A specialist maker of welding equipment needs the body of a scissor-type spot welding gun. A six-axis robot carries the gun and drives it as a seventh axis. The gun sells through dealers, who bolt on arms to suit each customer's panels, adjust the gun to those arms, and service it with ordinary tools.

The gun squeezes sheet-steel car panels and passes the weld current. Panels never lie exactly where the robot expects them, and the gun must not bend them. When it is fully open and the robot moves, neither arm may swing loose. Spatter, grease and leaked water are normal. The customer's cabinets stand on the floor and supply a 200 V servo drive, a 650 V, 1 kHz weld primary, and cooling water at 4 bar and 6 L/min.

| Need | Target or limit |
|---|---|
| Tip force, arms 300 mm long | 3.5 kN |
| Jaw travel, with cap wear and arm bending | 35° |
| Full opening or closing | 1 s at most |
| Weld current | 15 kA at 10% duty |
| Panel out of place, any attitude | 4 mm each way, pushed with 200 N at most |
| Robot moves, gun fully open | 2 g, gravity included |
| Life | 5 million welds |
| Mass without arms | 95 kg at most |
| Drive, measured from the jaw pivot | 600 mm at most |
| Arms (given) | 6 kg each, root 52 mm thick, three 14 mm holes in a right angle of 35 × 60 mm |
| Robot (given) | flange ISO 9409-1-125-6-M10, wrist 215 mm across |
| Volume | 300 a year |
| Works cost without arms | €9,000 at most |

## Design

**Closing the jaws**

1. **The load.** The tips ask for 3.5 kN × 0.3 m = 1,050 N m on each lever. The worst case for the structure is the drive stalled at peak torque.

2. **A screw below the pivot.** A geared motor on the pivot would need 1,050 / 6.4 = 164:1 with a 6.4 N m motor. It would also take up the shaft ends, which the float needs. Instead, a rod pushes the rod lever 165 mm from the pivot, and its actuator hinges in the yoke lever 219 mm from the pivot. Over a 100 mm stroke the two hinges go from 116 to 216 mm apart, which turns the jaw 35.4°. The thrust's lever arm is 154 mm at its shortest, so the rod needs 1,050 / 0.154 = 6.8 kN.

3. **Motor and lead.** A 1 kW motor of 6.4 N m on a 5 mm lead gives 2π × 6.4 × 0.9 / 0.005 = 7.2 kN rated, and 21.6 kN at its 19.1 N m peak. A 10 mm lead would halve this and leave 1.9 kN at the tips at rated torque. At 1,500 rpm the rod makes 125 mm/s.

4. **The motor round the screw.** The nut needs 100 mm of room to draw back, whatever drives it. In a hollow rotor that room lies inside the motor. The actuator then ends 520 mm from the pivot at worst, 80 mm inside the limit. A separate motor behind the screw doesn't fit: its 86 mm winding alone would use up that margin, and it needs bearings and ends besides.

5. **Trunnions at the front.** A hinge at the actuator's rear would stretch the yoke to about 500 mm. Trunnions in the front casing let it end at 260 mm.

6. **Thrust path.** Two 45 × 85 mm angular contact bearings locate the rotor. The one that takes the thrust has an equivalent load of 0.57 × 7.2 = 4.1 kN, against a catalogue rating above 30 kN. Four M6 tie screws and four M8 casing screws carry the thrust to the trunnions, at 21.6 / 4 = 5.4 kN each at peak. The front bearing floats.

7. **Stops that can't wedge.** A nut wound against the rotor could jam the screw. Both stops therefore act between rod and casing, where nothing turns, on 8 mm rubber dampers. The controller stops 2 mm short of each.

**Following the panel, and holding still**

8. **Two opposed springs.** An air equaliser would add a valve and a line. Here a lever on each end of the pivot shaft presses a die spring 50 mm from the axis, and the two springs oppose each other. Their stiffness is 2 × 628 N/mm × 50² = 3.1 kN m/rad, or 35 N/mm at the tips. A preload of 2 mm exceeds the 1.7 mm of travel, so both always press. An 18 mm eye on a 14 mm post limits the float to 1.9°, or 10 mm at the tips. A screw under each spring trims the gun to the dealer's arms.

9. **Two opening buffers.** Near full opening the rod lever lands on rubber buffers in the pivot bracket. The last of the stroke turns the yoke's tip away from the panel and presses the float onto its stop. Two 8 mm spring pins join yoke and shaft for this load. They shear at 2 × 42.7 kN × 0.020 m = 1,710 N m, and an overrun may reach an estimated 1,020 N m.

**Weight and cost of the levers**

10. **Three aluminium sand castings.** These are yoke, rod lever and pivot bracket, in A356. The same shapes in steel would weigh nearly three times as much. Milled from solid, the yoke alone starts as a block of 278 × 213 × 154 mm, 25 kg. Three hundred a year don't pay for die-casting tools.

11. **Pivot.** The rod lever turns on a 40 mm shaft in two 16 mm bushes. At the rated tip force no more than 3.5 + 6.8 = 10.3 kN acts there, and 10,300 / (2 × 40 × 16) = 8 MPa.

**Current, water and leads**

12. **Copper.** 15 kA at 10% duty heats like 15 × √0.1 = 4.7 kA steady. Bus bars of 50 × 24 mm with a 9 mm waterway carry 4.2 A/mm² along their run. Laminated shunts of 50 × 28 mm carry 3.4 A/mm² and bend with the levers. Conical spring washers keep the bolted joints tight.

13. **Water.** A manifold splits the supply. One branch cools bus bars and rectifier, the other the terminals and arm caps.

14. **Transformer as the frame's core.** The transformer is bolted between two side plates, and the pivot bracket stands on it, so no separate frame is needed. The side plates are welded to the plate that bolts to the robot's wrist.

15. **Leads.** Motor and encoder leads have different shells at both ends, so they can't be swapped. Three primary cores of 16 mm² pass just outside the 215 mm wrist.

**Making**

- Castings: 1.5° draft, cored hollows, machined on their mating faces and holes.
- Robot bracket: laser-cut 5052 plate, welded, then faced and reamed. Shims take up the remaining gap at the transformer.
- Motor and bearing housings: sawn from 6063 extrusions and bored.
- Front casing and encoder stay: turned 6061. Rear cover: milled 6061.
- Shaft, rotor, rod and pins: turned 42CrMo4, with running surfaces hardened and ground.
- Equaliser levers: laser-cut C45. Spring pots: milled C45.
- Bus bars and terminals: milled copper. Terminal arms: bent copper bar.
- Bought: transformer with rectifier, stator and magnets, ball screw, bearings, encoder, bushes, seals, springs, shunts, connectors and fittings.

**Assembly and service**

1. Weld and paint the robot bracket. Bolt in the transformer with its shims and dowels.
2. Fit bushes and buffers to the pivot bracket and bolt it on.
3. Set both levers between its cheeks, push the shaft through and drive the two pins.
4. Build the actuator from the rear: bearings, rotor, screw with rod, motor housing, front casing, eye, encoder, cover.
5. Slide it into the yoke. Fit the trunnion pins from outside, then the rod pin through a window in the cheek.
6. Fit equaliser sets, guard, conductors, manifold, hoses and leads.

The actuator comes off again by its three pins and two plugs, after the shunts in front of the rod pin are unbolted. The encoder is reached by taking off the rear cover.

**Check against the brief**

- Tip force: met. 7.2 kN × 0.154 m, less about 27 N m of bush friction, leaves 3.6 kN at rated torque. Seals, bearings and, in some attitudes, the moving arm's weight take a little more, which the motor's 19.1 N m peak covers for a short squeeze.
- Jaw travel: met, 35.4° against 35°.
- Opening time: met. 100 / 125 = 0.8 s, and ramping the rotor's 25 J at rated torque adds 2 × 25 / (157 × 6.4) = 0.05 s.
- Weld current: to be tested. The copper is narrowest at the terminals: the stems rely on their water, and the terminal arms carry 4,740 / (50 × 18) = 5.3 A/mm² without any. Their heating must be worked out.
- Water: to be tested at 4 bar and 6 L/min.
- Panel out of place: to be tested. The gun's weight should take up to 1° of float, which leaves 0.9°, or 4.7 mm. A 4 mm error, measured from where the gun hangs, pushes with 140 N, plus whatever shunts and hoses add.
- 2 g when open: to be tested. The weight asks for about 110 N m and the springs, 1.9° off centre, for another 105; the buffers should give about 250. Partly open, the gun still floats.
- Life: to be tested. The screw should last (24 / 7.2)³ = 37 million loaded turns. At 4.4 turns a weld (11 mm in and out) that is 8 million welds. Castings, bushes and shunts need a trial, after the castings' stress at rated and stalled load is worked out.
- Mass: met, 85.7 of 95 kg.
- Drive: met, 520 of 600 mm.
- Arm seats: 52 mm wide, with 14 mm holes at 35 × 60 mm, as given. The buyer must say whether those 52 mm include the arm's insulation.
- Robot flange: met, six M10 clearance holes on 125 mm.
- Spatter, grease, leaked water: to be tested on the guard, flaps and actuator seals.
- Ordinary tools: met for trimming the float and taking off the actuator, with hex keys and spanners.
- Volume: met. No process here needs more than 300 a year.
- Cost: not costed, so quotes must be set against the €9,000. Sand castings, laser-cut plates, and equaliser sets alike on both sides serve it.

A second question for the buyer is open. The near terminal's holes lie 75 mm off the centre plane, so that arm needs an offset pad. Unless the buyer agrees to it, the terminal must move.

Safety with the power off is missed, and must be met before release: the motor has no brake, so an unpowered jaw can drift and trap a hand. The rotor needs a spring-applied brake, within the 80 mm and 9.3 kg still free, that is shown to hold the jaw and its arm in any attitude with the power off, and that can then be released by hand to free whoever is caught between the tips. Still to be worked out are its torque, its seat between rotor and encoder, the hand release's way through the sealed rear cover, and the pull at the tips that turns the released screw against its seals. Its coil also needs two more poles, as three phases and earth fill the motor plug's four. The model still lacks this brake and its hand release.

design.py (build123d, millimetres) builds the pieces and their assembly, and ends with product, the parts list, where each made piece names the folder of its shop programs. Its other words: bodies: what moves as one, the first standing still; joins: how the copies of a body hold; joints: a tree, each at 0 in the pose drawn; stops: copies that meet at the end of a range; loops: pins that close a linkage; couples: gears, screws, belts and cables; springs: their two ends; cables: drawn only; order: each copy with the way it comes from, and how far; show: about six seconds of the product at work; stands: false if it is held, hung or bolted down; mounted: what a wall, door or bench holds; bends: pressed aside as the other moves; part_of: the larger machine; yearly: how many are made in a year; spec: the ratings, loads, sizes and flows of such a product; drives: what moves each axis; tools: tool points with their payload; unit: two parts of one bought reducer or screw. Part 1 of 4:

FILE: design.py
"""Servo spot welding gun, scissor type: the gun's body without its two arms.

A hollow-rotor servo actuator hangs on trunnions in the yoke lever and works the rod lever about the main pivot.
Both levers float between two equaliser springs in the pivot bracket, which stands on the transformer.
Fully open, the rod lever lands on two buffers: that backs the yoke's tip off the sheet and locks the float while the robot moves.
"""
import math
from functools import cache

from build123d import *


# ---------------------------------------------------------------- pose
# Levers, brackets and conductors are drawn in side view: x to the right, y up, z along the pivot toward the near side.
PIVOT_HEIGHT = 395
GUN_LEAN = 18
JAW_OPEN = 10
BRACKET_AT, BRACKET_LEAN = (-95, -283), 8
DRAFT = 1.5

# ---------------------------------------------------------------- levers
LUG_GAP, LUG_OUT = 26, 62                                   # half widths: the arm's seat, and over the lugs
LUG = [(120, -10, 21), (127, 61, 14), (79, 69, 6), (77, 48, 19)]
ARM_BOLT_D, ARM_BOLTS = 14, [(85, 50), (120, 50), (120, -10)]
ARM_DOWELS, LUG_LEAN, YOKE_LUG_TOP = {8: (100, 22), 6: (83, 19)}, 35, 72
SHAFT_D, BUSH_OD, BUSH_LENGTH, BUSH_FLANGE_D, BUSH_FLANGE = 40, 44, 16, 53, 2
THRUST_PAD_D, SIDE_PLAY = 60, 0.2
HUB_OUT = 26
KNUCKLE_IN, KNUCKLE_OUT, KNUCKLE_TOP = HUB_OUT + BUSH_FLANGE + SIDE_PLAY, 45.5, 48
TRUNNION_AT, ROD_PIN_AT = (-195, -100), (5, -165)
YOKE_WEB_IN, YOKE_WEB_OUT = 31, 44.5
YOKE_WEB = [(0, 0, 42), (-38, 76, -32), (-82, 54, 6), (-124, 56, 10), (-128, -6, 6), (-165, -30, -20), (-140, -74, 10), (-92, -68, 14), (-38, -82, -36)]
YOKE_BRIDGE = [(-44, 29, 7), (-82, -28, 11), (-52, -6, 6), (0, 0, -45)]
YOKE_WALL_IN, YOKE_WALL_OUT, EAR_OUT = 43, 57, 77
YOKE_WALL = [(-162, -106, 26), (-138, -40, 10), (-132, 20, 10), (-152, 14, 16), (-226, -14, -55), (-186, -90, 10)]
YOKE_EAR = [(*TRUNNION_AT, 41), (-164, -36, 5), (-178, -36, 5)]
EAR_BLEND, CAST_BLEND, CAST_RIM = 14, 5, 3
LOCK_HOLE_AT, LOCK_HOLE_D = (-92, -62), 16
# Two spring pins go right through the yoke's knuckles and the shaft, and carry the opening buffers' push to the float's stops
SHAFT_PIN_D, SHAFT_PIN_BORE, SHAFT_PIN_L, SHAFT_PIN_Z = 8, 5, 80, 37.5        # ISO 8752
ROD_SLAB_OUT, ROD_WEB_OUT, ARM_GAP_CAST = 24, 44, 29
ROD_SLAB = [(0, 0, 40), (-102, -100, -90), (*ROD_PIN_AT, 28), (32, -96, 10), (50, -10, 10), (42, 40, 10)]    # it reaches past the web's nose
ROD_WEB = [(32, -116, 12), (118, -12, 14), (124, 56, 10), (82, 54, 6), (41, 36, 6), (0, 0, -48), (29, -60, 8)]
ROD_POCKET = [(54, -108, 10), (150, -50, 20), (150, 80, 20), (30, 84, 10), (0, 0, -66), (54, -64, 10)]   # cored between the side walls
CLEVIS_GAP, CLEVIS_DEPTH, ROD_PIN_D, PIN_PAD_D = 15, 32, 20, 42
PIN_HEAD_D, PIN_STUD, PIN_KEY_D, PIN_KEY_R = 34, 19, 5, 15.5                  # a spring pin keeps the rod pin from turning
CAP_D, CAP_T, CAP_SCREW_R, CAP_SCREW_TURN = 76, 7, 28, 25
CAP_PILOT_D, CAP_RELIEF, TRUNNION_D = 36, (37, 12), 25

# ---------------------------------------------------------------- pivot bracket, equaliser and guard
CHEEK_IN, CHEEK_PAD, CHEEK_OUT, CHEEK_TOP = 50, KNUCKLE_OUT + SIDE_PLAY + BUSH_FLANGE, 62, 57
CHEEK = [(0, 0, 58), (17, 51, 9), (-17, 51, 9), (-6, 0, 50), (-78, 2, -18), (-54, -38, 20), (-66, -228, 6), (86, -228, 6), (95, -85, -66)]
FOOT_X, FOOT_TOP, FOOT_OUT, CHEEK_ROOT_R = (-76, 96), -220, 90, 2
FOOT_BOLTS = [(x, z) for x in (-52, 52) for z in (-77, 77)]
FOOT_DOWELS, FOOT_SLOT_DEPTH = [(-52, 0), (52, 0)], 18
PIN_WINDOW_D = 38
ROCKER_IN, ROCKER_T, ROCKER_HEX, ROCKER_SOLE = 63, 15, 27, -34
ROCKER_EYE_AT, ROCKER_EYE_D, POT_POST_D = (-56, -21), 18, 14
ROCKER = [(0, 0, 43), (*ROCKER_EYE_AT, 13), (25, ROCKER_SOLE + 10, 10)]
ROCKER_OUT = ROCKER_IN + ROCKER_T
POT_X, POT_Y, POT_LIP, POT_EDGE, POT_CROWN, POT_REBATE = (-68, -4), (-93, -13), 81.5, 83.5, 89, -39
POT_EAR, POT_EAR_TOP, POT_EAR_SCREW, POT_SCREW = (28, -76, -48), 68, (14, -62), (-18, -78)
POT_DOWELS, POT_DOWEL_D, POT_DOWEL_L = [(-13, -48), (-31, -86)], 6, 20
FAR_POT_TURN = -45                                          # a like lever, spring and pot sit turned over on the shaft's far end, and push against the near set
SPRING_X, SPRING_D, SPRING_BORE, SPRING_FREE, SPRING_RATE = -50, 20, 10, 25, 628  # the pair gives 55 N m a degree, or 35 N/mm at 300 mm tips
SPRING_PRELOAD, SPRING_POCKET, SPRING_FLOOR = 2, 22, -66    # at mid float; both springs still press at either end of it
SPRING_SEAT_T, SPRING_SCREW_L = 3, 40                       # a spring lies slack until its screw is run in
SPRING_Z, SPRING_SEAT = CHEEK_OUT + SPRING_D / 2 + 0.5, ROCKER_SOLE - SPRING_FREE + SPRING_PRELOAD
FLOAT = math.degrees(2 * math.asin((ROCKER_EYE_D - POT_POST_D) / 4 / math.hypot(*ROCKER_EYE_AT)))     # each way from the middle: 10 mm at the tips
SAG = 1                                                     # the scissor's weight takes this much of the float as drawn, and no more in any attitude
BUFFER_AT, BUFFER_D, BUFFER_CORE_D, BUFFER_L = (-47, -98), 40, 20, 20         # squeezed 2.5 at full opening: they hold the float against 2 g
SEAL_WASHER_D, SEAL_WASHER_T, SEAL_RIM, SHAFT_END, SHAFT_THREAD, CENTRE_HOLE_D = 56, 2, 0.5, 97, 20, 5
GUARD_W, GUARD_L, SHEET_T, GUARD_SCREW_Z = 46, 128, 2, 56
FLAP_SPACER_D, FLAP_SPACER_L, FLAP_HOLE_D = 8, 3.5, 8.5     # the guard is drawn onto spacers, and squeezes the flaps by an eighth
FLAP_ROOT, FLAP_FLAT, FLAP_R, FLAP_ANGLE, FLAP_WING, FLAP_CORNER = -23, 47, 20, 26, 36, 30

# ---------------------------------------------------------------- actuator: z along the rod from the trunnions, y up, -x the near side
BODY_HALF, NOTCH_EDGE, NOTCH_FLOOR_R, NOTCH_BLEND, RIB_W, RIB_PITCH, RIB_TOP = 65, 38, 67, 4, 4, 10, 73
MOTOR_FRONT, MOTOR_REAR, HOUSING_REAR, COVER_REAR = -44, -165, -252, -318
TIE_R, TIE_SEAT, TIE_POCKET = 60.5, -58, 36
TOP_HOLES = [(x, z) for x in (-26, 26) for z in (-135, -61)]
STATOR_D, STATOR_BORE, STACK, END_TURN = 108, 71.5, (-144, -86), 14
MOTOR_WALL, MOTOR_ROOM_D, PROFILE_BORE = -68, 104, 66
FRONT_BEARING, FRONT_BEARING_AT = (60, 78, 10), -68
ROTOR_SEAL, ROTOR_SEAL_AT = (60, 80, 8), -56
REAR_BEARING, REAR_BEARING_AT = (45, 85, 19), -238
RETAINER_AT = REAR_BEARING_AT + 2 * REAR_BEARING[2]
RETAINER_SEAT = RETAINER_AT - 0.3                           # short of the outer rings, so that the retainer clamps them
RETAINER_D, RETAINER_BORE, RETAINER_T, RETAINER_SCREW_R = 103, 74, 6, 47
HOUSING_ROOM_D, HOUSING_SPIGOT, COVER_SPIGOT, LEAD_R, LEAD_D = 104, 5, 2, 49, 8
LEAD_COVER, LEAD_COVER_AT, LEAD_SCREWS, LEAD_POCKET, LEAD_FLOOR = (46, 56, 3), -216, (38, 48), (24, 36), 47
ROTOR_BORE, ROTOR_FLOOR, ROTOR_FRONT, MAGNET_SEAT_D, MAGNET_D = 52, -193, -47.5, 64, 70
NUT_RECESS_D, NUT_RECESS_FLOOR, JOURNAL_D, KEY_W, KEY_AT = 28, -228, 16, 5, (-222, -197)
DRIVE_PLATE_T, DRIVE_SCREW_R, ENCODER_SHAFT_D, ENCODER_SHAFT_END = 3, 17.75, 8, -286
STAY_FLANGE_D, STAY_D, STAY_END, STAY_SCREW_R, ENCODER_D, ENCODER_SCREW_R = 92, 62, -268, 41, 48, 27.5
PRELOAD_NUT, STAY_PILOT_L, STAY_RELIEF = (65, 12), 4, (68, 3)                 # the stay is recessed to stand clear of the turning nut
TETHER_T, TETHER_W, TETHER_RISE, TETHER_RING = 0.3, 12, 8, (44, 24)           # the encoder rides on its shaft; a spring steel tether keeps it from turning
STAY_AT = HOUSING_REAR - COVER_SPIGOT
COVER_D, COVER_BORE, COVER_BOX, COVER_WALL, COVER_MOUTH = 116, 94, (60, 43), 6, 80
COVER_SCREW_R, COVER_SCREW_ANGLES, COVER_SCREW_SEAT, COVER_SCREW_ROOM = 54, (45, 105, -105, -45), -260, 10
LID_D, LID_T, LID_SCREW_R = 106, 3, 44
MOTOR_EARTH_AT = (-48.5, 28)
SOCKET_Y, SOCKET_Z = 21, -292
# MIL-DTL-5015 box receptacles, which can't be swapped: flange, screw pitch, rear barrel, panel hole, coupling thread, and the plug's elbow
POWER_SHELL, ENCODER_SHELL = (38.1, 29.4, 28.6, 30, 31.75, 35), (35, 27, 25.4, 26, 28.58, 32)     # shell 20, 1 1/4-18 UNEF; shell 18, 1 1/8-18 UNEF
CASING_D, CASING_FLAT, CASING_SHOULDER, NOSE_D = 116, 40, 18, 70
CASING_SCREWS, CASING_SCREW_SEAT = [(x, y) for x in (-28, 28) for y in (-38, 38)], -24
GUIDE_D, GUIDE_AT, SCRAPER_D, SCRAPER_T = 50, (-22, 38), 55, 7
TRUNNION_BUSH, TRUNNION_REACH, BREATHER_Z = (28, 11.5, 35, 1.5), 30, -33
SCREW_D, SCREW_LEAD, STROKE, STROKE_OUT, OVERTRAVEL = 25, 5, 100, 67, 2       # the controller ends the stroke that far short of each stop
BALL_NUT_D, BALL_NUT_L, NUT_NOSE_D, NUT_NOSE_L, NUT_ROOM = 50, 45, 36, 16, 6
# Both end stops act between rod and front casing, where nothing turns; a damper of 90 Shore A takes the rotor's 25 J in half its thickness
STOP_D, STOP_ROOM_D, DAMPER_BORE, DAMPER_T = 66, 72, 52, 8
STOP_WASHER_BORE, STOP_WASHER_T, STOP_COLLAR_T = 47, 6, 8
GREASE_Z, GREASE_HOLE_D, GREASE_GROOVE = 8, 4, (47, 6)      # the nipple feeds the guide and, with the tips closed, the screw through a hole in the rod
ROD_D, ROD_BORE, ROD_BORE_DEPTH = 45, 31, 136
ROD_FLATS, ROD_FLAT_L, NOSE_SCREW_AT = 41, 8, 8
EYE_R, EYE_T, EYE_BORE, EYE_NECK, EYE_REACH, EYE_THREAD, EYE_SHANK = 22, 25, 23, 35, 58, 20, 49
MOTOR_TORQUE, MOTOR_PEAK, MOTOR_RPM, SCREW_EFFICIENCY = 6.4, 19.1, 1500, 0.9
CLOSED = 22                                                 # rod travel at which new tips meet: 11 mm are left for bending and cap wear

# ---------------------------------------------------------------- transformer and robot bracket
TRANSFORMER_X, TRANSFORMER_Y, TRANSFORMER_HALF = (-116, 70), (-380, -240), 105
RECTIFIER_X, RECTIFIER_Y, RECTIFIER_HALF, RECTIFIER_PORTS = (100, 190), (-332, -214), 86, [(-240, -45), (-308, 5)]
SIDE_T, SIDE_END, SIDE_Y, SIDE_KNEE, SIDE_COUNTERBORE = 15, 70, (-386, -242), (-30, -32), (25, 6)
SHIM_T, SHIM_X, SHIM_Y = 0.5, (-56, 66), (-376, -246)       # chosen to suit the welded bracket
SIDE_IN, SIDE_OUT = TRANSFORMER_HALF + SHIM_T, TRANSFORMER_HALF + SHIM_T + SIDE_T
SIDE_BOLTS = [(x, y) for x in (-41, 52) for y in (-268, -360)]
SIDE_DOWELS = [(-41, -312), (52, -312)]
MOUNT_X, MOUNT_T, MOUNT_HALF, BRACKET_HALF_HEIGHT = -245, 20, 176, 66
MOUNT_CROWN, MOUNT_SHOULDER = (55, 135), 112
FLANGE_Y, FLANGE_PCD, FLANGE_PILOT_D = 50, 125, 80          # ISO 9409-1-125-6-M10; centring ring, dowel and bolts stay with the robot
FLANGE_SEAT_D, FLANGE_SEAT = 164, 0.5                       # faced after welding
PRIMARY_HOLE = (76, -42)                                    # the cores pass outside a wrist of 215
BULKHEADS, FRAME_EARTH_AT = [(-148, 26), (-148, -26)], (-86, 18)
RIB_T, RIB_Y, RIB_END, RIB_KNEE, RIB_WIDTHS = 12, -6, -78, -102, (44, 34)
SPACER_Z, SPACER_T, SPACER_BOLTS = (130, MOUNT_HALF), 20, [(142, 42), (142, -42)]
SERVICE_T, SERVICE_OUT, SERVICE_END, SERVICE_HOLE = 5, 186, -334, (-314, -31)
SHELF_T, SHELF_X, SHELF_Y, SHELF_DROP, SHELF_OUT = 3, (-352, -292), 10, 24, 214
SHELF_SCREWS, PLUG_SCREWS = [(-324, -6), (-304, -6)], [(-332, 206), (-304, 206)]
PLUG_X, PLUG_Z, PLUG_H = (-350, -272), (198, 238), 42
MANIFOLD, MANIFOLD_AT, MANIFOLD_SCREWS = (120, 38, 30), (6, -314), [(-30, -10), (30, -10)]
MANIFOLD_PORTS, GALLERY_Y, GALLERY_DEPTH = (-38, -14, 14, 38), 7, 52

# ---------------------------------------------------------------- welding circuit
BAR_IN, BAR_W, BAR_T, BAR_TOP, BAR_START, BAR_KNEE, BAR_SLOPE, BAR_RUN = 96, 50, 24, -188, -42, 58, 36, 110     # 6 of air or more to all that is earthed
BAR_MID = BAR_IN + BAR_W / 2
BAR_LUG, BAR_BOLTS = (62, 24), [(74, -36), (98, -36)]        # along and across the slope
SHUNT_T, SHUNT_R, SHUNT_PAD, SHUNT_BOLT_X, SHUNT_BOLT_Z = 28, 50, (-30, 20), -8, 14
CLAMP_T, CLAMP_L = 10, 44
ARM_T, ARM_PAD, ARM_TURN, ARM_R, ARM_RUN, ARM_BOLT_X, ARM_REBATE = 20, 108, 66, 30, 122, 24, 2
NEAR_SHUNT_RUN, SHUNT_LAP = 108, 50
TERMINAL_HEAD, TERMINAL_STEM, TERMINAL_L, TERMINAL_T = (74, 46), 34, 146, 18
TERMINAL_BOLT_D, TERMINAL_BOLT_X, TERMINAL_BOLT_Y = 11, 23, 22
TRANSFER_D, TRANSFER_PITCH = 6, 26                          # water to the arm's cap and back, each side of one bolt; the arm carries the O-rings
WATERWAY_X, TOP_PORT_Y, SIDE_PORT_Y = 8.5, 106, 102
BLANK_D, BLANK_L, BRAZE_FIT = 10, 4, 0.1                    # copper plugs, brazed in flush, close the drillings in the head
NEAR_TERMINAL_Z, FAR_TERMINAL_Z, FAR_TERMINAL_AT = 53, 28, (-143, 89)
PORT_D, PORT_PITCH, PORT_DEPTH, WATERWAY_D = 10, 1, 9, 9     # M10 x 1 ports

# ---------------------------------------------------------------- hoses and leads
HOSE_CORE_D, HOSE_D = 15, 21                                # the hoses near the tips wear a soft spatter sleeve, and bend to about three of their own diameters
JUMPER_D, LINE_D, BARB_AT = 14, 15, 10
MOTOR_LEAD_D, SIGNAL_LEAD_D = 11, 11
PRIMARY_CORE_D, PRIMARY_CORE_R = 9, 6                       # three single cores of 16 mm2, and the circle on which the glands hold them
PRIMARY_GLAND, LEAD_GLAND = (32, 15, 30), (20, 8, 26)       # M32 x 1.5 and M20 x 1.5: thread, its length, and the body's
BULKHEAD_L, POWER_COUPLING, ENCODER_COUPLING = 26, 23, 17   # M23 x 1 and M17 x 1 coupling threads toward the robot
MOTOR_EARTH, FRAME_EARTH = (4, 2.5), (8, 7)                 # screw and wire

# ---------------------------------------------------------------- fasteners
PITCH = {3: 0.5, 4: 0.7, 5: 0.8, 6: 1, 8: 1.25, 10: 1.5, 12: 1.75}
CORE = {3: 2.5, 4: 3.3, 5: 4.2, 6: 5, 8: 6.8, 10: 8.5, 12: 10.2}
CLEAR = {3: 3.4, 4: 4.5, 5: 5.5, 6: 6.6, 8: 9, 10: 11, 12: 13.5}
CAP_HEAD = {3: (5.5, 2.5), 4: (7, 3), 5: (8.5, 4), 6: (10, 5), 8: (13, 6), 10: (16, 8), 12: (18, 10)}
SUNK_HEAD = {6: (13.44, 4), 8: (17.92, 5)}
HEX = {6: (10, 4), 8: (13, 5.3), 10: (16, 6.4), 12: (18, 7.5), 16: (24, 10), 20: (30, 12.5)}
WASHER = {6: (12, 6.4, 1.6), 12: (24, 13, 2.5)}
DISC_SPRING = (18, 8.4, 2)                                  # under each head on copper; at 14 kN it bears with 73 MPa, and is drawn flat
LEAD_IN, M3_DEPTH = 0.6, 7
EDGE_BREAK = 0.4                                            # milled on the cut rims of plates, castings and bus bars, and left out of their solids
DOWEL_SLOT, REAM_STOCK = 2, 0.3                             # the second dowel of the pivot bracket, of each pot and of each side plate stands in a slot that much longer than wide
SPIGOT_FIT, RUN_FIT, SLIP_FIT, GLUE_FIT, HEAVY_FIT, DOWEL_FIT = 0.1, 0.05, 0.03, 0.1, 0.08, 0.012     # on the diameter
BUSH_FIT, BUSH_BORE_OVER = 0.04, 0.05                       # bushes are sold r6 outside and E7 inside: pressing takes 0.035 off the bore, and 0.045 or more is left to run
LIP_SQUEEZE, SEAL_CASE_FIT = 0.8, 0.2

UP, DOWN = (Align.CENTER, Align.CENTER, Align.MIN), (Align.CENTER, Align.CENTER, Align.MAX)
FLIP = Rot(180, 0, 0)

# ---------------------------------------------------------------- frames
SIDE = Pos(0, 0, PIVOT_HEIGHT) * Rot(90, 0, 0)
GUN = SIDE * Rot(0, 0, -GUN_LEAN)
YOKE = GUN * Rot(0, 0, JAW_OPEN / 2)
LEVER = GUN * Rot(0, 0, -JAW_OPEN / 2)
BRACKET = SIDE * Pos(*BRACKET_AT) * Rot(0, 0, BRACKET_LEAN)


def spot(frame, *point):
    return (frame * Pos(*point)).position


def seen_from(frame, other, *point):
    """x and y, in one side-view frame, of a point of another."""
    return tuple(spot(frame.inverse() * other, *point))[:2]


def way(frame, *direction):
    return tuple(spot(frame, *direction) - frame.position)


def polar(radius, *angles):
    return [(radius * math.cos(math.radians(a)), radius * math.sin(math.radians(a))) for a in angles]


def facing(origin, normal, x_dir=None):
    return Location(Plane(origin=origin, z_dir=normal, x_dir=x_dir) if x_dir else Plane(origin=origin, z_dir=normal))


ROD_LINE = Vector(seen_from(YOKE, LEVER, *ROD_PIN_AT)) - Vector(TRUNNION_AT)
PIN_REACH = ROD_LINE.length
DRIVE = YOKE * Pos(*TRUNNION_AT) * Rot(0, 0, math.degrees(math.atan2(ROD_LINE.Y, ROD_LINE.X))) * Rot(0, 90, 0)
WORK_RANGE = [-STROKE_OUT, STROKE - STROKE_OUT]
STROKE_RANGE = [WORK_RANGE[0] - OVERTRAVEL, WORK_RANGE[1] + OVERTRAVEL]
BALL_NUT_AT = ROTOR_FLOOR + NUT_ROOM - STROKE_RANGE[0]
ROD_AT = BALL_NUT_AT + BALL_NUT_L
ROD_L = round(PIN_REACH - EYE_REACH - ROD_AT)
STOP_WASHER_AT = ROD_AT + STROKE_RANGE[1]
DAMPER_SEAT = STOP_WASHER_AT + STOP_WASHER_T + DAMPER_T
NOSE_END = ROD_AT + ROD_L + STROKE_RANGE[0] - DAMPER_T
SCREW_TIP = STOP_WASHER_AT + DAMPER_T // 2 + NUT_NOSE_L
POT_SIDES = [Location(), Rot(0, 0, FAR_POT_TURN) * Rot(0, 180, 0)]
POTS = [GUN * side for side in POT_SIDES]
ROCKERS = [GUN * Rot(0, 0, SAG) * side for side in POT_SIDES]
SLOPE = Pos(BAR_KNEE, BAR_TOP) * Rot(0, 0, -BAR_SLOPE)
ARM_BEND = Pos(ARM_PAD, 0) * Rot(0, 0, ARM_TURN)
TERMINAL_SEAT = ARM_BEND * Pos(ARM_RUN - TERMINAL_STEM / 2, ARM_T - ARM_REBATE)
NEAR_LOOP = Pos(SHUNT_PAD[0], BAR_TOP + SHUNT_R)
# Without its arm the near terminal has dropped onto the bus bar. Bolted on, it stands 42 degrees higher, in side view the far one's mirror image about the pivot;
# its holes lie 75 off the centre plane, so its arm brings an offset pad.
# There its shunt's end is only 100 from the pivot and travels 70 from stop to stop: the inner leaf keeps a radius of 20 or more and never comes taut,
# and terminal, clamp and bolts pass the bus bar and all else that stands still with 6 or more to spare
NEAR_ARM = GUN * NEAR_LOOP * Rot(0, 0, -BAR_SLOPE) * Pos(NEAR_SHUNT_RUN, SHUNT_R, BAR_MID)
FAR_ARM = SIDE * Pos(*FAR_TERMINAL_AT, -BAR_MID) * Rot(0, 0, -90) * Rot(0, 180, 0) * Pos(0, -TERMINAL_T) * TERMINAL_SEAT.inverse()
NEAR_TERMINAL = NEAR_ARM * TERMINAL_SEAT * Pos(0, TERMINAL_T, NEAR_TERMINAL_Z - BAR_MID) * Rot(90, 180, 0)
FAR_TERMINAL = FAR_ARM * TERMINAL_SEAT * Pos(0, TERMINAL_T, -FAR_TERMINAL_Z - BAR_MID) * Rot(90, 180, 0)
MOUNT = BRACKET * facing((MOUNT_X, 0, 0), (-1, 0, 0), (0, 0, 1))
MANIFOLD_PLACE = GUN * Pos(*MANIFOLD_AT, -SIDE_OUT) * Rot(0, 180, 0)


# ---------------------------------------------------------------- features
def outline(circles):
    """A face whose edge runs anticlockwise round circles (x, y, radius), joined by their tangents; a negative radius is a hollow."""
    normals = []
    for (x0, y0, r0), (x1, y1, r1) in zip(circles, circles[1:] + circles[:1]):
        normals.append(math.atan2(y1 - y0, x1 - x0) - math.acos((r0 - r1) / math.hypot(x1 - x0, y1 - y0)))

    def on(circle, angle):
        return circle[0] + circle[2] * math.cos(angle), circle[1] + circle[2] * math.sin(angle)

    with BuildSketch(mode=Mode.PRIVATE) as sketch:
        with BuildLine():
            for k, circle in enumerate(circles):
                turn = math.copysign(1, circle[2])
                sweep = turn * (turn * (normals[k] - normals[k - 1]) % math.tau)
                ThreePointArc(*(on(circle, normals[k - 1] + sweep * part) for part in (0, 0.5, 1)))
                Line(on(circle, normals[k]), on(circles[(k + 1) % len(circles)], normals[k]))
        make_face()
    return sketch.sketch


def mirrored(circles):
    return [(-x, y, r) for x, y, r in reversed(circles)]


def rounded(corners, *plane):
    """A polygon of corners (x, y) or (x, y, radius)."""
    with BuildSketch(*plane, mode=Mode.PRIVATE) as sketch:
        points = [corner[:2] for corner in corners]
        area = sum(a[0] * b[1] - a[1] * b[0] for a, b in zip(points, points[1:] + points[:1]))
        Polygon(*(points if area > 0 else points[::-1]), align=None)
        for x, y, radius in [corner for corner in corners if len(corner) == 3]:
            fillet(sketch.vertices().sort_by_distance((x, y, 0))[0], radius)
    return sketch.sketch


def drafted(circles, z0, z1, rim=0, mode=Mode.ADD):
    """A cast boss from z0 to z1, with the foundry's draft, and rounded at its rim if it stays as cast."""
    with BuildPart(mode=Mode.PRIVATE) as boss:
        extrude(Pos(0, 0, z0) * outline(circles), z1 - z0, taper=DRAFT)
        if rim:
            fillet(boss.edges().group_by(Axis.Z)[-1], rim)
    add(boss.part, mode=mode)


def block(xs, ys, zs, mode=Mode.ADD):
    with Locations((min(xs), min(ys), min(zs))):
        Box(abs(xs[1] - xs[0]), abs(ys[1] - ys[0]), abs(zs[1] - zs[0]), align=Align.MIN, mode=mode)


def disc(d, z0, z1, mode=Mode.ADD):
    with Locations((0, 0, min(z0, z1))):
        Cylinder(d / 2, abs(z1 - z0), align=UP, mode=mode)


def hole(d, depth):
    Cylinder(d / 2, depth, align=DOWN, mode=Mode.SUBTRACT)


def countersunk(d, depth, mouth):
    hole(d, depth)
    Cone(d / 2, mouth / 2, (mouth - d) / 2, align=DOWN, mode=Mode.SUBTRACT)


def lead_in(d, size=LEAD_IN):
    Cone(d / 2 - size, d / 2 + size, 2 * size, align=DOWN, mode=Mode.SUBTRACT)


def seat(d, depth):
    hole(d, depth)
    lead_in(d)


def dowel_slot(face, d, depth):
    """It fits the dowel across the line of the pair, which is the face's x axis, and leaves it room along that line."""
    with BuildSketch(Plane(face), mode=Mode.PRIVATE) as slot:
        SlotCenterToCenter(DOWEL_SLOT, d)
    extrude(slot.sketch, -depth, mode=Mode.SUBTRACT)


def tapped(d, depth):
    """A blind tapped hole: the thread at its major diameter, and the tap drill three pitches deeper."""
    hole(d, depth)
    hole(CORE[d], depth + 3 * PITCH[d])


def port(depth):
    hole(PORT_D, PORT_DEPTH)
    hole(WATERWAY_D, depth)


def turned(profile, mode=Mode.ADD):
    """Revolves a profile of (diameter, z) about the z axis of the current location."""
    with BuildPart(mode=Mode.PRIVATE) as body:
        revolve(rounded([(d / 2, z) for d, z in profile], Plane.XZ), Axis.Z)
    add(body.part, mode=mode)


def pad(d, root, face, stock):
    """A round pad that rises at 45 degrees from a cast face at z = root to its machined face."""
    rise = math.copysign(1, face - root)
    foot = d + 2 * abs(face - root)
    turned([(0, root - rise), (foot + 2, root - rise), (d, face), *[(d - 0.1 * stock, face + rise * stock)] * bool(stock), (0, face + rise * stock)])


def shaft_end(d, z, toward, size=LEAD_IN):
    """Two profile points: the face and the chamfer of a shaft's end at z; toward is the way its length runs."""
    return [(d - 2 * size, z), (d, z + toward * size)]


def bore_end(d, z, toward, size=LEAD_IN):
    return [(d + 2 * size, z), (d, z + toward * size)]


# ---------------------------------------------------------------- castings
def lug_holes(hand):
    for turn in (1, -1):
        with Locations(*[facing((hand * x, y, turn * LUG_OUT), (0, 0, turn)) for x, y in ARM_BOLTS]):
            seat(ARM_BOLT_D, LUG_OUT - LUG_GAP)
        for d, (x, y) in ARM_DOWELS.items():
            with Locations(facing((hand * x, y, turn * LUG_OUT), (0, 0, turn))):
                hole(d, LUG_OUT - LUG_GAP)


def both_sides(x, y, z):
    return [Pos(x, y, z), Pos(x, y, -z) * FLIP]


def blend(boss, z0, z1, base, z, radius=CAST_BLEND):
    """The fillet round a boss that runs from z0 to z1, where it rises from the face of base at z."""
    rise = math.copysign(radius + 1, z1 - z)
    with BuildPart(mode=Mode.PRIVATE) as root:
        block((-300, 300), (-300, 300), (z, z - rise / 4))
        drafted(boss, *sorted((z0, z1)))
        fillet([edge for face in root.faces().filter_by(Plane.XY) if abs(face.center().Z - z) < 0.01 for wire in face.inner_wires() for edge in wire.edges()],
               radius)
        extrude(Pos(0, 0, z - rise / 8) * outline([(x, y, r - CAST_RIM - 1.2) for x, y, r in base]), 1.125 * rise, taper=DRAFT, mode=Mode.INTERSECT)
    add(root.part)


@cache
def yoke_casting(stock=0):
    lug = mirrored(LUG)
    with BuildPart() as casting:
        drafted(YOKE_WALL, YOKE_WALL_IN, YOKE_WALL_OUT, CAST_RIM)
        drafted(YOKE_EAR, YOKE_WALL_IN, EAR_OUT + stock)
        drafted(lug, LUG_GAP, LUG_OUT + stock)
        drafted(YOKE_WEB, YOKE_WEB_IN, YOKE_WEB_OUT, CAST_RIM)
        drafted(YOKE_BRIDGE, 0, YOKE_WEB_IN + 1)
        blend(YOKE_EAR, YOKE_WALL_IN, EAR_OUT, YOKE_WALL, YOKE_WALL_OUT, EAR_BLEND)
        blend(YOKE_WALL, YOKE_WALL_IN, YOKE_WALL_OUT, YOKE_WEB, YOKE_WEB_OUT)
        blend(lug, LUG_GAP, LUG_OUT, YOKE_WEB, YOKE_WEB_OUT)
        blend(YOKE_BRIDGE, YOKE_WEB_IN + 1, 0, YOKE_WEB, YOKE_WEB_IN)
        pad(THRUST_PAD_D, YOKE_WEB_IN, KNUCKLE_IN, stock)
        pad(THRUST_PAD_D, YOKE_WEB_OUT, KNUCKLE_OUT, stock)
        if stock:
            extrude(Pos(0, 0, LUG_GAP) * outline(lug), -stock)
        mirror(about=Plane.XY)
    return casting.part


def make_yoke_lever():
    with BuildPart() as lever:
        add(yoke_casting())
        lug_holes(-1)
        with Locations(*both_sides(0, 0, KNUCKLE_OUT)):
            seat(SHAFT_D, KNUCKLE_OUT)
        with Locations(*both_sides(*LOCK_HOLE_AT, YOKE_WEB_OUT)):
            hole(LOCK_HOLE_D, YOKE_WEB_OUT)
        with Locations(*both_sides(*TRUNNION_AT, EAR_OUT)):
            hole(CAP_PILOT_D, EAR_OUT - YOKE_WALL_IN)
            seat(*CAP_RELIEF)
        with Locations(*CAP_SCREW_PLACES):
            tapped(6, 16)
        with Locations(*shaft_pin_places(KNUCKLE_TOP, -KNUCKLE_TOP)):
            hole(SHAFT_PIN_D, KNUCKLE_TOP)
        block((-150, -60), (YOKE_LUG_TOP, 90), (-LUG_OUT, LUG_OUT), Mode.SUBTRACT)
    return lever.part


def shaft_pin_places(*heights):
    return [facing((0, y, z), (0, y, 0)) for y in heights for z in (-SHAFT_PIN_Z, SHAFT_PIN_Z)]


CAP_SCREW_SPOTS = polar(CAP_SCREW_R, *range(CAP_SCREW_TURN, 360, 90))
CAP_SCREW_PLACES = [place for x, y in CAP_SCREW_SPOTS for place in both_sides(TRUNNION_AT[0] + x, TRUNNION_AT[1] + y, EAR_OUT)]


@cache
def rod_lever_casting(stock=0):
    with BuildPart() as casting:
        drafted(ROD_WEB, 0, ROD_WEB_OUT, CAST_RIM)
        drafted(ROD_SLAB, 0, ROD_SLAB_OUT, CAST_RIM)
        blend(ROD_WEB, 0, ROD_WEB_OUT, ROD_SLAB, ROD_SLAB_OUT)
        drafted(ROD_POCKET, 0, ARM_GAP_CAST, CAST_BLEND, Mode.SUBTRACT)
        x, y = ROD_PIN_AT
        extrude(rounded([(y - 60, 0), (y + CLEVIS_DEPTH, 0), (y + CLEVIS_DEPTH, CLEVIS_GAP, CAST_RIM), (y - 60, CLEVIS_GAP)], Plane.YZ.offset(x)), 60, both=True,
                mode=Mode.SUBTRACT)
        with Locations(ROD_PIN_AT):
            pad(PIN_PAD_D, ROD_SLAB_OUT, HUB_OUT, stock)
        drafted(LUG, LUG_GAP, LUG_OUT + stock)
        blend(LUG, LUG_GAP, LUG_OUT, ROD_WEB, ROD_WEB_OUT)
        pad(THRUST_PAD_D, ROD_SLAB_OUT, HUB_OUT, stock)
        if stock:
            extrude(Pos(0, 0, LUG_GAP) * outline(LUG), -stock)
        mirror(about=Plane.XY)
    return casting.part


def make_rod_lever():
    with BuildPart() as lever:
        add(rod_lever_casting())
        lug_holes(1)
        with Locations(*both_sides(0, 0, HUB_OUT)):
            seat(BUSH_OD, HUB_OUT)
        with Locations(*both_sides(*ROD_PIN_AT, HUB_OUT)):
            seat(ROD_PIN_D, HUB_OUT)
        with Locations((ROD_PIN_AT[0], ROD_PIN_AT[1] + PIN_KEY_R, HUB_OUT)):
            hole(PIN_KEY_D, HUB_OUT)
    return lever.part


@cache
def bracket_casting(stock=0):
    with BuildPart() as casting:
        drafted(CHEEK, CHEEK_IN, CHEEK_OUT + stock)
        left, right = FOOT_X[0] + 6, FOOT_X[1] - 6
        low, high = TRANSFORMER_Y[1], FOOT_TOP - 2
        drafted([(left, low + 1, 6), (right, low + 1, 6), (right, high, 6), (left, high, 6)], 0, FOOT_OUT)
        root = high + 6 - CHEEK_IN * math.tan(math.radians(DRAFT))
        gusset = [(root - 2, CHEEK_IN + 1), (root - 2, CHEEK_IN - 12), (root, CHEEK_IN - 12), (root, CHEEK_IN, 10), (root + 12, CHEEK_IN), (root + 12, CHEEK_IN + 1)]
        extrude(rounded(gusset, Plane.YZ.offset(left + 2)), right - left - 22, dir=(1, 0, 0))
        pad(THRUST_PAD_D, CHEEK_IN, CHEEK_PAD, stock)
        mirror(about=Plane.XY)
    return casting.part


GUARD_SCREW_PLACES, GUARD_TAP = [facing((0, CHEEK_TOP, z), (0, 1, 0)) for z in (-GUARD_SCREW_Z, GUARD_SCREW_Z)], 13
BUFFER_SCREW_PLACES = both_sides(*BUFFER_AT, CHEEK_OUT)
FOOT_DOWEL_FACE, FOOT_SLOT_FACE = [facing((x, TRANSFORMER_Y[1], z), (0, -1, 0), (1, 0, 0)) for x, z in FOOT_DOWELS]


def on_cheeks(*spots):
    """Spots of the spring pot, on the near cheek and on the far one."""
    return [side * Pos(x, y, CHEEK_OUT) for side in POT_SIDES for x, y in spots]


def make_pivot_bracket():
    with BuildPart() as bracket:
        add(bracket_casting())
        block((-99, 120), (TRANSFORMER_Y[1], -260), (-99, 99), Mode.SUBTRACT)
        block((-40, 40), (CHEEK_TOP, 70), (-99, 99), Mode.SUBTRACT)
        for turn in (1, -1):
            extrude(rounded([(FOOT_TOP, turn * CHEEK_OUT, CHEEK_ROOT_R), (FOOT_TOP, turn * 99), (FOOT_TOP + 10, turn * 99), (FOOT_TOP + 10, turn * CHEEK_OUT)], Plane.YZ),
                    120, both=True, mode=Mode.SUBTRACT)
        with Locations(*both_sides(0, 0, CHEEK_OUT)):
            seat(BUSH_OD, CHEEK_OUT)
        with Locations(*both_sides(*seen_from(GUN, LEVER, *ROD_PIN_AT), CHEEK_OUT)):
            hole(PIN_WINDOW_D, CHEEK_OUT)
        for d, spots in ((6, [ROCKER_EYE_AT, POT_SCREW]), (8, [POT_EAR_SCREW]), (POT_DOWEL_D, POT_DOWELS)):
            with Locations(*on_cheeks(*spots)):
                hole(d, CHEEK_OUT - CHEEK_IN)
        with Locations(*BUFFER_SCREW_PLACES):
            countersunk(CLEAR[8], CHEEK_OUT - CHEEK_IN, SUNK_HEAD[8][0])
        with Locations(*[facing((x, TRANSFORMER_Y[1], z), (0, -1, 0)) for x, z in FOOT_BOLTS]):
            hole(CLEAR[12], FOOT_TOP - TRANSFORMER_Y[1])
        with Locations(FOOT_DOWEL_FACE):
            seat(10, 30)
        with Locations(FOOT_SLOT_FACE):
            hole(10 - REAM_STOCK, 30)
        dowel_slot(FOOT_SLOT_FACE, 10, FOOT_SLOT_DEPTH)
        chamfer(bracket.faces().sort_by(Axis.Y)[0].inner_wires().sort_by_distance(FOOT_SLOT_FACE.position)[0].edges(), LEAD_IN)
        with Locations(*GUARD_SCREW_PLACES):
            tapped(6, GUARD_TAP)
    return bracket.part


# ---------------------------------------------------------------- pivot, equaliser and guard
SHAFT_STEP = ROCKER_OUT - 1
SHAFT_NEAR_END = [*shaft_end(SHAFT_D - SLIP_FIT, ROCKER_IN, -1)[::-1], (32, ROCKER_IN), (32, SHAFT_STEP), (SHAFT_THREAD, SHAFT_STEP),
                  *shaft_end(SHAFT_THREAD, SHAFT_END, -1, 1)[::-1], (0, SHAFT_END)]
PIVOT_SHAFT = [(d, -z) for d, z in reversed(SHAFT_NEAR_END)] + SHAFT_NEAR_END
CENTRE_DEPTH = CENTRE_HOLE_D / 2 / math.tan(math.radians(30))


def make_pivot_shaft():
    with BuildPart() as shaft:
        turned(PIVOT_SHAFT)
        with BuildSketch(*[Plane(YOKE.inverse() * rocker).offset(ROCKER_IN) for rocker in ROCKERS]):
            Circle(SHAFT_D / 2)
            RegularPolygon((ROCKER_HEX - SLIP_FIT) / 2, 6, major_radius=False, mode=Mode.SUBTRACT)
        extrude(amount=ROCKER_T, mode=Mode.SUBTRACT)
        with Locations(*shaft_pin_places(SHAFT_D / 2)):
            hole(SHAFT_PIN_D, SHAFT_D)
        with Locations(*both_sides(0, 0, SHAFT_END)):
            Cone(0, CENTRE_HOLE_D / 2, CENTRE_DEPTH, align=DOWN, mode=Mode.SUBTRACT)
    return shaft.part


def make_equaliser_lever():
    with BuildPart() as rocker:
        with BuildSketch():
            add(outline(ROCKER))
            RegularPolygon(ROCKER_HEX / 2, 6, major_radius=False, mode=Mode.SUBTRACT)
            with Locations(ROCKER_EYE_AT):
                Circle(ROCKER_EYE_D / 2, mode=Mode.SUBTRACT)
        extrude(amount=ROCKER_T)
    return rocker.part


POT_FACE_R = ((POT_X[1] - POT_X[0]) ** 2 / 4 + (POT_CROWN - POT_EDGE) ** 2) / (2 * (POT_CROWN - POT_EDGE))
POT_SCREW_SEAT, POT_COUNTERBORE_D, POT_DOWEL_DEPTH = 84, 11, POT_DOWEL_L / 2 + 2
POT_DOWEL_LINE = Vector(POT_DOWELS[1]) - Vector(POT_DOWELS[0])
POT_DOWEL_FACE, POT_SLOT_FACE = [facing((x, y, CHEEK_OUT), (0, 0, -1), POT_DOWEL_LINE) for x, y in POT_DOWELS]
SPRING_ROOF, SPRING_SCREW_FACE = SPRING_Z + SPRING_POCKET / 2, facing((SPRING_X, POT_Y[0], SPRING_Z), (0, -1, 0))


def make_spring_pot():
    with BuildPart() as pot:
        extrude(rounded([(POT_X[0], POT_Y[0], 4), (POT_X[1], POT_Y[0], 4), (POT_X[1], POT_Y[1], 14), (POT_X[0], POT_Y[1], 2)], Plane.XY.offset(CHEEK_OUT)),
                POT_CROWN - CHEEK_OUT + 1)
        with Locations((sum(POT_X) / 2, 0, POT_CROWN - POT_FACE_R)):
            Cylinder(POT_FACE_R, 400, rotation=(90, 0, 0), mode=Mode.INTERSECT)
        x, y0, y1 = POT_EAR
        edge = POT_X[1]
        extrude(rounded([(edge - 4, y0 - 9), (edge, y0 - 9), (edge, y0, 7), (x, y0, 12), (x, y1, 12), (edge, y1, 7), (edge, y1 + 9), (edge - 4, y1 + 9)],
                        Plane.XY.offset(CHEEK_OUT)), POT_EAR_TOP - CHEEK_OUT)
        left, right = SPRING_X - SPRING_POCKET / 2, SPRING_X + SPRING_POCKET / 2
        extrude(rounded([(-80, 0), (-80, POT_REBATE), (left, POT_REBATE), (left, SPRING_FLOOR, 4.2), (right, SPRING_FLOOR, 4.2), (right, POT_REBATE), (10, POT_REBATE),
                         (10, 0)], Plane.XY.offset(CHEEK_OUT)), POT_LIP - CHEEK_OUT, mode=Mode.SUBTRACT)
        extrude(rounded([(x, y, 4.2) for x, y in ((left, SPRING_FLOOR), (right, SPRING_FLOOR), (right, ROCKER_SOLE + 3), (left, ROCKER_SOLE + 3))],
                        Plane.XY.offset(POT_LIP)), SPRING_ROOF - POT_LIP, mode=Mode.SUBTRACT)
        with Locations(SPRING_SCREW_FACE):
            hole(10, SPRING_FLOOR - POT_Y[0])
        with Locations(ROCKER_EYE_AT):
            disc(POT_POST_D, CHEEK_OUT, POT_LIP)
        with Locations((*ROCKER_EYE_AT, POT_CROWN), (*POT_SCREW, POT_CROWN)):
            hole(POT_COUNTERBORE_D, POT_CROWN - POT_SCREW_SEAT)
            hole(CLEAR[6], POT_CROWN)
        with Locations((*POT_EAR_SCREW, POT_EAR_TOP)):
            hole(CLEAR[8], POT_EAR_TOP)
        with Locations(POT_DOWEL_FACE, POT_SLOT_FACE):
            hole(POT_DOWEL_D - REAM_STOCK, POT_DOWEL_DEPTH + 1)
        with Locations(POT_DOWEL_FACE):
            hole(POT_DOWEL_D, POT_DOWEL_DEPTH)
        dowel_slot(POT_SLOT_FACE, POT_DOWEL_D, POT_DOWEL_DEPTH)
    return pot.part


SPRING_BUTTON = [(0, -SPRING_SEAT_T), (SPRING_D, -SPRING_SEAT_T), (SPRING_D, 0), (SPRING_BORE - 0.5, 0), *shaft_end(SPRING_BORE - 0.5, 5, -1)[::-1], (0, 5)]


def equaliser_spring(turn):
    """As fitted between its seat and the lever's sole, which the sag tips toward the near spring (1) and away from the far one (-1)."""
    tip = turn * (SPRING_X - turn * SPRING_D / 2) * math.sin(math.radians(SAG))
    return washer(SPRING_D, SPRING_BORE, ROCKER_SOLE + tip - SPRING_SEAT)


def make_spring_seat():
    with BuildPart() as button:
        turned(SPRING_BUTTON)
    return button.part


SEAL_RIM_TOP, SEAL_WASHER_BORE = SEAL_WASHER_T + SEAL_RIM, 20.5
SEAL_WASHER_OUTSIDE = [(SEAL_WASHER_D, 0), (SEAL_WASHER_D, SEAL_RIM_TOP)]
SEAL_WASHER_INSIDE = [(SEAL_WASHER_BORE, 0), (SEAL_WASHER_BORE, SEAL_WASHER_T), (SEAL_WASHER_D - 7, SEAL_WASHER_T), (SEAL_WASHER_D - 7, SEAL_RIM_TOP)]


def make_seal_washer():
    with BuildPart() as washer:
        turned(SEAL_WASHER_OUTSIDE + SEAL_WASHER_INSIDE[::-1])
    return washer.part


TRUNNION_THRUST = CASING_FLAT + TRUNNION_BUSH[3] + SIDE_PLAY - EAR_OUT
TRUNNION_TIP = TRUNNION_REACH - EAR_OUT
TRUNNION_PIN = [(0, TRUNNION_TIP), *shaft_end(TRUNNION_D - RUN_FIT, TRUNNION_TIP, 1), (TRUNNION_D - RUN_FIT, TRUNNION_THRUST),
                *shaft_end(CAP_PILOT_D - RUN_FIT, TRUNNION_THRUST, 1),
                (CAP_PILOT_D - RUN_FIT, 0), (CAP_D, 0), *shaft_end(CAP_D, CAP_T, -1, 1)[::-1], (0, CAP_T)]
TRUNNION_SCREW_PLACES = [Pos(x, y, CAP_T) for x, y in polar(CAP_SCREW_R, 0, 90, 180, 270)]
PULLER_DEPTH = 12


def make_trunnion_pin():
    with BuildPart() as pin:
        turned(TRUNNION_PIN)
        with Locations(*TRUNNION_SCREW_PLACES):
            countersunk(CLEAR[6], CAP_T, SUNK_HEAD[6][0])
        with Locations((0, 0, CAP_T)):
            tapped(8, PULLER_DEPTH)
    return pin.part


PIN_SHOULDER = -HUB_OUT - 0.2
ROD_PIN = [(0, PIN_SHOULDER - PIN_STUD), *shaft_end(12, PIN_SHOULDER - PIN_STUD, 1, 1), (12, PIN_SHOULDER),
           *shaft_end(ROD_PIN_D - SLIP_FIT, PIN_SHOULDER, 1), (ROD_PIN_D - SLIP_FIT, HUB_OUT), (PIN_HEAD_D, HUB_OUT),
           *shaft_end(PIN_HEAD_D, HUB_OUT + 6, -1)[::-1], (0, HUB_OUT + 6)]
PIN_FLATS, PIN_NOTCH = 27, PIN_KEY_D + 0.5


def make_rod_pin():
    with BuildPart() as pin:
        turned(ROD_PIN)
        for turn in (1, -1):
            block((-20, 20), (turn * PIN_FLATS / 2, turn * 20), (HUB_OUT + 1, HUB_OUT + 6), Mode.SUBTRACT)
        with BuildSketch(Plane.XY.offset(HUB_OUT)):
            with PolarLocations(PIN_KEY_R + 5, 2):
                SlotCenterToCenter(10, PIN_NOTCH)
        extrude(amount=6, mode=Mode.SUBTRACT)
    return pin.part


def make_guard():
    with BuildPart() as guard:
        with BuildSketch():
            RectangleRounded(GUARD_W, GUARD_L, 3)
            with Locations((0, -GUARD_SCREW_Z), (0, GUARD_SCREW_Z)):
                Circle(CLEAR[6] / 2, mode=Mode.SUBTRACT)
        extrude(amount=SHEET_T)
    return guard.part


def flap(near_corner):
    """A spatter flap along y: clamped flat, then curved up into a wing whose near corner is cut off."""
    wing = Pos(FLAP_ROOT + FLAP_FLAT, 0, SHEET_T + FLAP_R) * Rot(0, -FLAP_ANGLE, 0) * Pos(0, 0, -FLAP_R - SHEET_T)
    half = GUARD_L / 2
    with BuildPart() as sheet:
        block((FLAP_ROOT, FLAP_ROOT + FLAP_FLAT), (-half, half), (0, SHEET_T))
        revolve(sheet.faces().sort_by(Axis.X)[-1], Axis((FLAP_ROOT + FLAP_FLAT, 0, SHEET_T + FLAP_R), (0, -1, 0)), FLAP_ANGLE)
        extrude(rounded(flap_wing(near_corner), Plane(wing)), SHEET_T)
        with Locations(*[(0, y, SHEET_T) for y in (-GUARD_SCREW_Z, GUARD_SCREW_Z)]):
            hole(FLAP_HOLE_D, SHEET_T)
    return sheet.part


def flap_wing(near):
    half = GUARD_L / 2
    return [(0, near * half), (FLAP_WING - FLAP_CORNER, near * half), (FLAP_WING, near * (half - FLAP_CORNER), 10), (FLAP_WING, -near * half, 3), (0, -near * half)]


def make_right_flap():
    return flap(-1)


def make_left_flap():
    return flap(1)


# ---------------------------------------------------------------- actuator
DIAGONALS = (45, 135, 225, 315)
TIE_SPOTS = polar(TIE_R, *DIAGONALS)
COVER_SCREW_SPOTS = polar(COVER_SCREW_R, *COVER_SCREW_ANGLES)
RETAINER_SCREW_SPOTS = polar(RETAINER_SCREW_R, *range(30, 360, 60))
STAY_SCREW_SPOTS = polar(STAY_SCREW_R, 0, 120, 240)
DRIVE_SCREW_SPOTS = polar(DRIVE_SCREW_R, 60, 180, 300)
ENCODER_SCREW_SPOTS = polar(ENCODER_SCREW_R, 90, 270)
LID_SCREW_SPOTS = polar(LID_SCREW_R, *DIAGONALS)
LEAD_FACE = facing((-BODY_HALF, 0, LEAD_COVER_AT), (-1, 0, 0), (0, 0, 1))
SOCKET_FACES = [facing((-COVER_BOX[0], y, SOCKET_Z), (-1, 0, 0), (0, 0, 1)) for y in (SOCKET_Y, -SOCKET_Y)]
TRUNNION_FACES = [facing((turn * CASING_FLAT, 0, 0), (turn, 0, 0)) for turn in (-1, 1)]
TOP_HOLE_PLACES, TOP_HOLE_DEPTH = [facing((x, BODY_HALF, z), (0, 1, 0)) for x, z in TOP_HOLES], 8

STATOR_SCREW_FACE, STATOR_GROOVE = facing((0, -BODY_HALF, sum(STACK) / 2), (0, -1, 0)), 1.5    # a set screw keys the stator when the housing is warm
BREATHER_FACE = facing((0, -CASING_D / 2 + 3, BREATHER_Z), (0, -1, 0))


def body_section(ribbed):
    """The extruded section of the housings: a square with notched corners."""
    with BuildSketch(mode=Mode.PRIVATE) as section:
        RectangleRounded(2 * BODY_HALF, 2 * NOTCH_EDGE, 3)
        RectangleRounded(2 * NOTCH_EDGE, 2 * BODY_HALF, 3)
        with BuildSketch(mode=Mode.PRIVATE) as core:
            Circle(NOTCH_FLOOR_R)
            Rectangle(2 * BODY_HALF - 8, 2 * BODY_HALF - 8, mode=Mode.INTERSECT)
        add(core.sketch)
        fillet([v for v in section.vertices() if abs(v.center().length - NOTCH_FLOOR_R) < 0.01], NOTCH_BLEND)
        if ribbed:
            with Locations(*[Rot(0, 0, a) * Pos(RIB_TOP - 8, y) for a in DIAGONALS for y in (-RIB_PITCH / 2, RIB_PITCH / 2)]):
                SlotOverall(16, RIB_W)
            with Locations(*TIE_SPOTS):
                Circle(3.5, mode=Mode.SUBTRACT)
        Circle(PROFILE_BORE / 2, mode=Mode.SUBTRACT)
    return section.sketch


STATOR_ROOM = [*bore_end(STATOR_D, MOTOR_REAR, 1), (STATOR_D, STACK[1]), (MOTOR_ROOM_D, STACK[1]), (MOTOR_ROOM_D, MOTOR_WALL), (FRONT_BEARING[1] - 1, MOTOR_WALL)]
# the front bearing's outer ring floats in a plain H7 bore
FRONT_SEATS = [(FRONT_BEARING[1], MOTOR_WALL), *bore_end(FRONT_BEARING[1], ROTOR_SEAL_AT, -1, 0.3)[::-1], (ROTOR_SEAL[1], ROTOR_SEAL_AT),
               *bore_end(ROTOR_SEAL[1], MOTOR_FRONT, -1)[::-1]]


def make_motor_housing():
    with BuildPart() as housing:
        extrude(Pos(0, 0, MOTOR_REAR) * body_section(True), MOTOR_FRONT - MOTOR_REAR)
        turned([(0, MOTOR_REAR), *STATOR_ROOM[:-1], *FRONT_SEATS, (0, MOTOR_FRONT)], Mode.SUBTRACT)
        with BuildSketch(Plane.XY.offset(TIE_SEAT)):
            with Locations(*[Rot(0, 0, a) * Pos(TIE_POCKET + 25, TIE_POCKET + 25) for a in range(0, 360, 90)]):
                RectangleRounded(50, 50, 6.5)
        extrude(amount=MOTOR_FRONT - TIE_SEAT, mode=Mode.SUBTRACT)
        with Locations(*[(x, y, MOTOR_FRONT) for x, y in CASING_SCREWS]):
            tapped(8, 17)
        with Locations(*TOP_HOLE_PLACES):
            tapped(6, TOP_HOLE_DEPTH)
        with Locations(STATOR_SCREW_FACE):
            hole(6, BODY_HALF / 2)
    return housing.part


HOUSING_FRONT = MOTOR_REAR + HOUSING_SPIGOT
SHOULDER_BORE, RETAINER_TAP = 74, 12
HOUSING_BORE = [*bore_end(SHOULDER_BORE, STAY_AT, 1), (SHOULDER_BORE, REAR_BEARING_AT), (REAR_BEARING[1], REAR_BEARING_AT),
                *bore_end(REAR_BEARING[1], RETAINER_SEAT, -1)[::-1],
                (HOUSING_ROOM_D, RETAINER_SEAT), (HOUSING_ROOM_D, HOUSING_FRONT)]
REAR_SPIGOT = [*shaft_end(COVER_BORE - SPIGOT_FIT, STAY_AT, 1), (COVER_BORE - SPIGOT_FIT, HOUSING_REAR)]
FRONT_SPIGOT = [(STATOR_D - SPIGOT_FIT, MOTOR_REAR), *shaft_end(STATOR_D - SPIGOT_FIT, HOUSING_FRONT, -1)[::-1]]


def make_bearing_housing():
    with BuildPart() as housing:
        extrude(Pos(0, 0, HOUSING_REAR) * body_section(False), MOTOR_REAR - HOUSING_REAR)
        turned([(0, STAY_AT), *REAR_SPIGOT, *FRONT_SPIGOT, (0, HOUSING_FRONT)])
        turned([(0, STAY_AT), *HOUSING_BORE, (0, HOUSING_FRONT)], Mode.SUBTRACT)
        with Locations(*[(x, y, MOTOR_REAR) for x, y in TIE_SPOTS]):
            tapped(6, 16)
        with Locations(*[(x, y, RETAINER_SEAT) for x, y in RETAINER_SCREW_SPOTS]):
            tapped(4, RETAINER_TAP)
        with Locations(*[Pos(x, y, HOUSING_REAR) * FLIP for x, y in [*COVER_SCREW_SPOTS, MOTOR_EARTH_AT]]):
            tapped(4, 10)
        with Locations(*[Pos(x, y, STAY_AT) * FLIP for x, y in STAY_SCREW_SPOTS]):
            tapped(4, 9)
        with Locations(Pos(-LEAD_R, 0, STAY_AT) * FLIP):
            hole(LEAD_D, HOUSING_FRONT - STAY_AT - 34)
        with BuildSketch(Plane(LEAD_FACE)):
            RectangleRounded(*LEAD_POCKET, 5.5)
        extrude(amount=LEAD_FLOOR - BODY_HALF, mode=Mode.SUBTRACT)
        with Locations(LEAD_FACE), GridLocations(*LEAD_SCREWS, 2, 2):
            tapped(3, M3_DEPTH)
    return housing.part


def make_lead_cover():
    with BuildPart() as cover:
        with BuildSketch():
            RectangleRounded(*LEAD_COVER[:2], 3)
            with GridLocations(*LEAD_SCREWS, 2, 2):
                Circle(CLEAR[3] / 2, mode=Mode.SUBTRACT)
        extrude(amount=LEAD_COVER[2])
    return cover.part


SOCKET_HOLE_DEPTH = 12


def cover_section(d, inset, corner):
    with BuildSketch(mode=Mode.PRIVATE) as section:
        Circle(d / 2)
        add(rounded([(0, inset - COVER_BOX[1]), (0, COVER_BOX[1] - inset), (inset - COVER_BOX[0], COVER_BOX[1] - inset, corner),
                     (inset - COVER_BOX[0], inset - COVER_BOX[1], corner)]))
        fillet([v for v in section.vertices() if v.X < 0 and abs(v.center().length - d / 2) < 0.01], 10.5)
    return section.sketch


def make_rear_cover():
    with BuildPart() as cover:
        extrude(Pos(0, 0, COVER_REAR) * cover_section(COVER_D, 0, 2), HOUSING_REAR - COVER_REAR)
        extrude(Pos(0, 0, HOUSING_REAR) * cover_section(COVER_BORE, COVER_WALL, 8.5), COVER_REAR + COVER_WALL - HOUSING_REAR, mode=Mode.SUBTRACT)
        disc(COVER_MOUTH, COVER_REAR, HOUSING_REAR, Mode.SUBTRACT)
        with Locations(*[Pos(x, y, COVER_REAR) * FLIP for x, y in COVER_SCREW_SPOTS]):
            hole(COVER_SCREW_ROOM, COVER_SCREW_SEAT - COVER_REAR)
            hole(CLEAR[4], HOUSING_REAR - COVER_REAR)
        with Locations(*[Pos(x, y, COVER_REAR) * FLIP for x, y in LID_SCREW_SPOTS]):
            hole(3, COVER_WALL)
        for face, (_, pitch, _, panel_hole, *_) in zip(SOCKET_FACES, (POWER_SHELL, ENCODER_SHELL)):
            with Locations(face):
                hole(panel_hole, SOCKET_HOLE_DEPTH)
                with GridLocations(pitch, pitch, 2, 2):
                    tapped(3, M3_DEPTH)
    return cover.part


def make_encoder_lid():
    with BuildPart() as lid:
        with BuildSketch():
            Circle(LID_D / 2)
            with Locations(*LID_SCREW_SPOTS):
                Circle(CLEAR[3] / 2, mode=Mode.SUBTRACT)
        extrude(amount=LID_T)
    return lid.part


CASING_SPIGOT, BREATHER_SEAT_D, BREATHER_DEPTH = MOTOR_FRONT - 3, 18, 24
GREASE_FACE, GREASE_SEAT_D, GREASE_TAP = facing((0, -CASING_D / 2 + 1, GREASE_Z), (0, -1, 0)), 12, 8
GREASE_DEPTH = (CASING_D - GUIDE_D) / 2
CASING_OUTSIDE = [*shaft_end(ROTOR_SEAL[1] - SPIGOT_FIT, CASING_SPIGOT, 1), (ROTOR_SEAL[1] - SPIGOT_FIT, MOTOR_FRONT), (CASING_D, MOTOR_FRONT),
                  *shaft_end(CASING_D, CASING_SHOULDER, -1, 2)[::-1],
                  (NOSE_D, CASING_SHOULDER), *shaft_end(NOSE_D, NOSE_END, -1, 2)[::-1]]
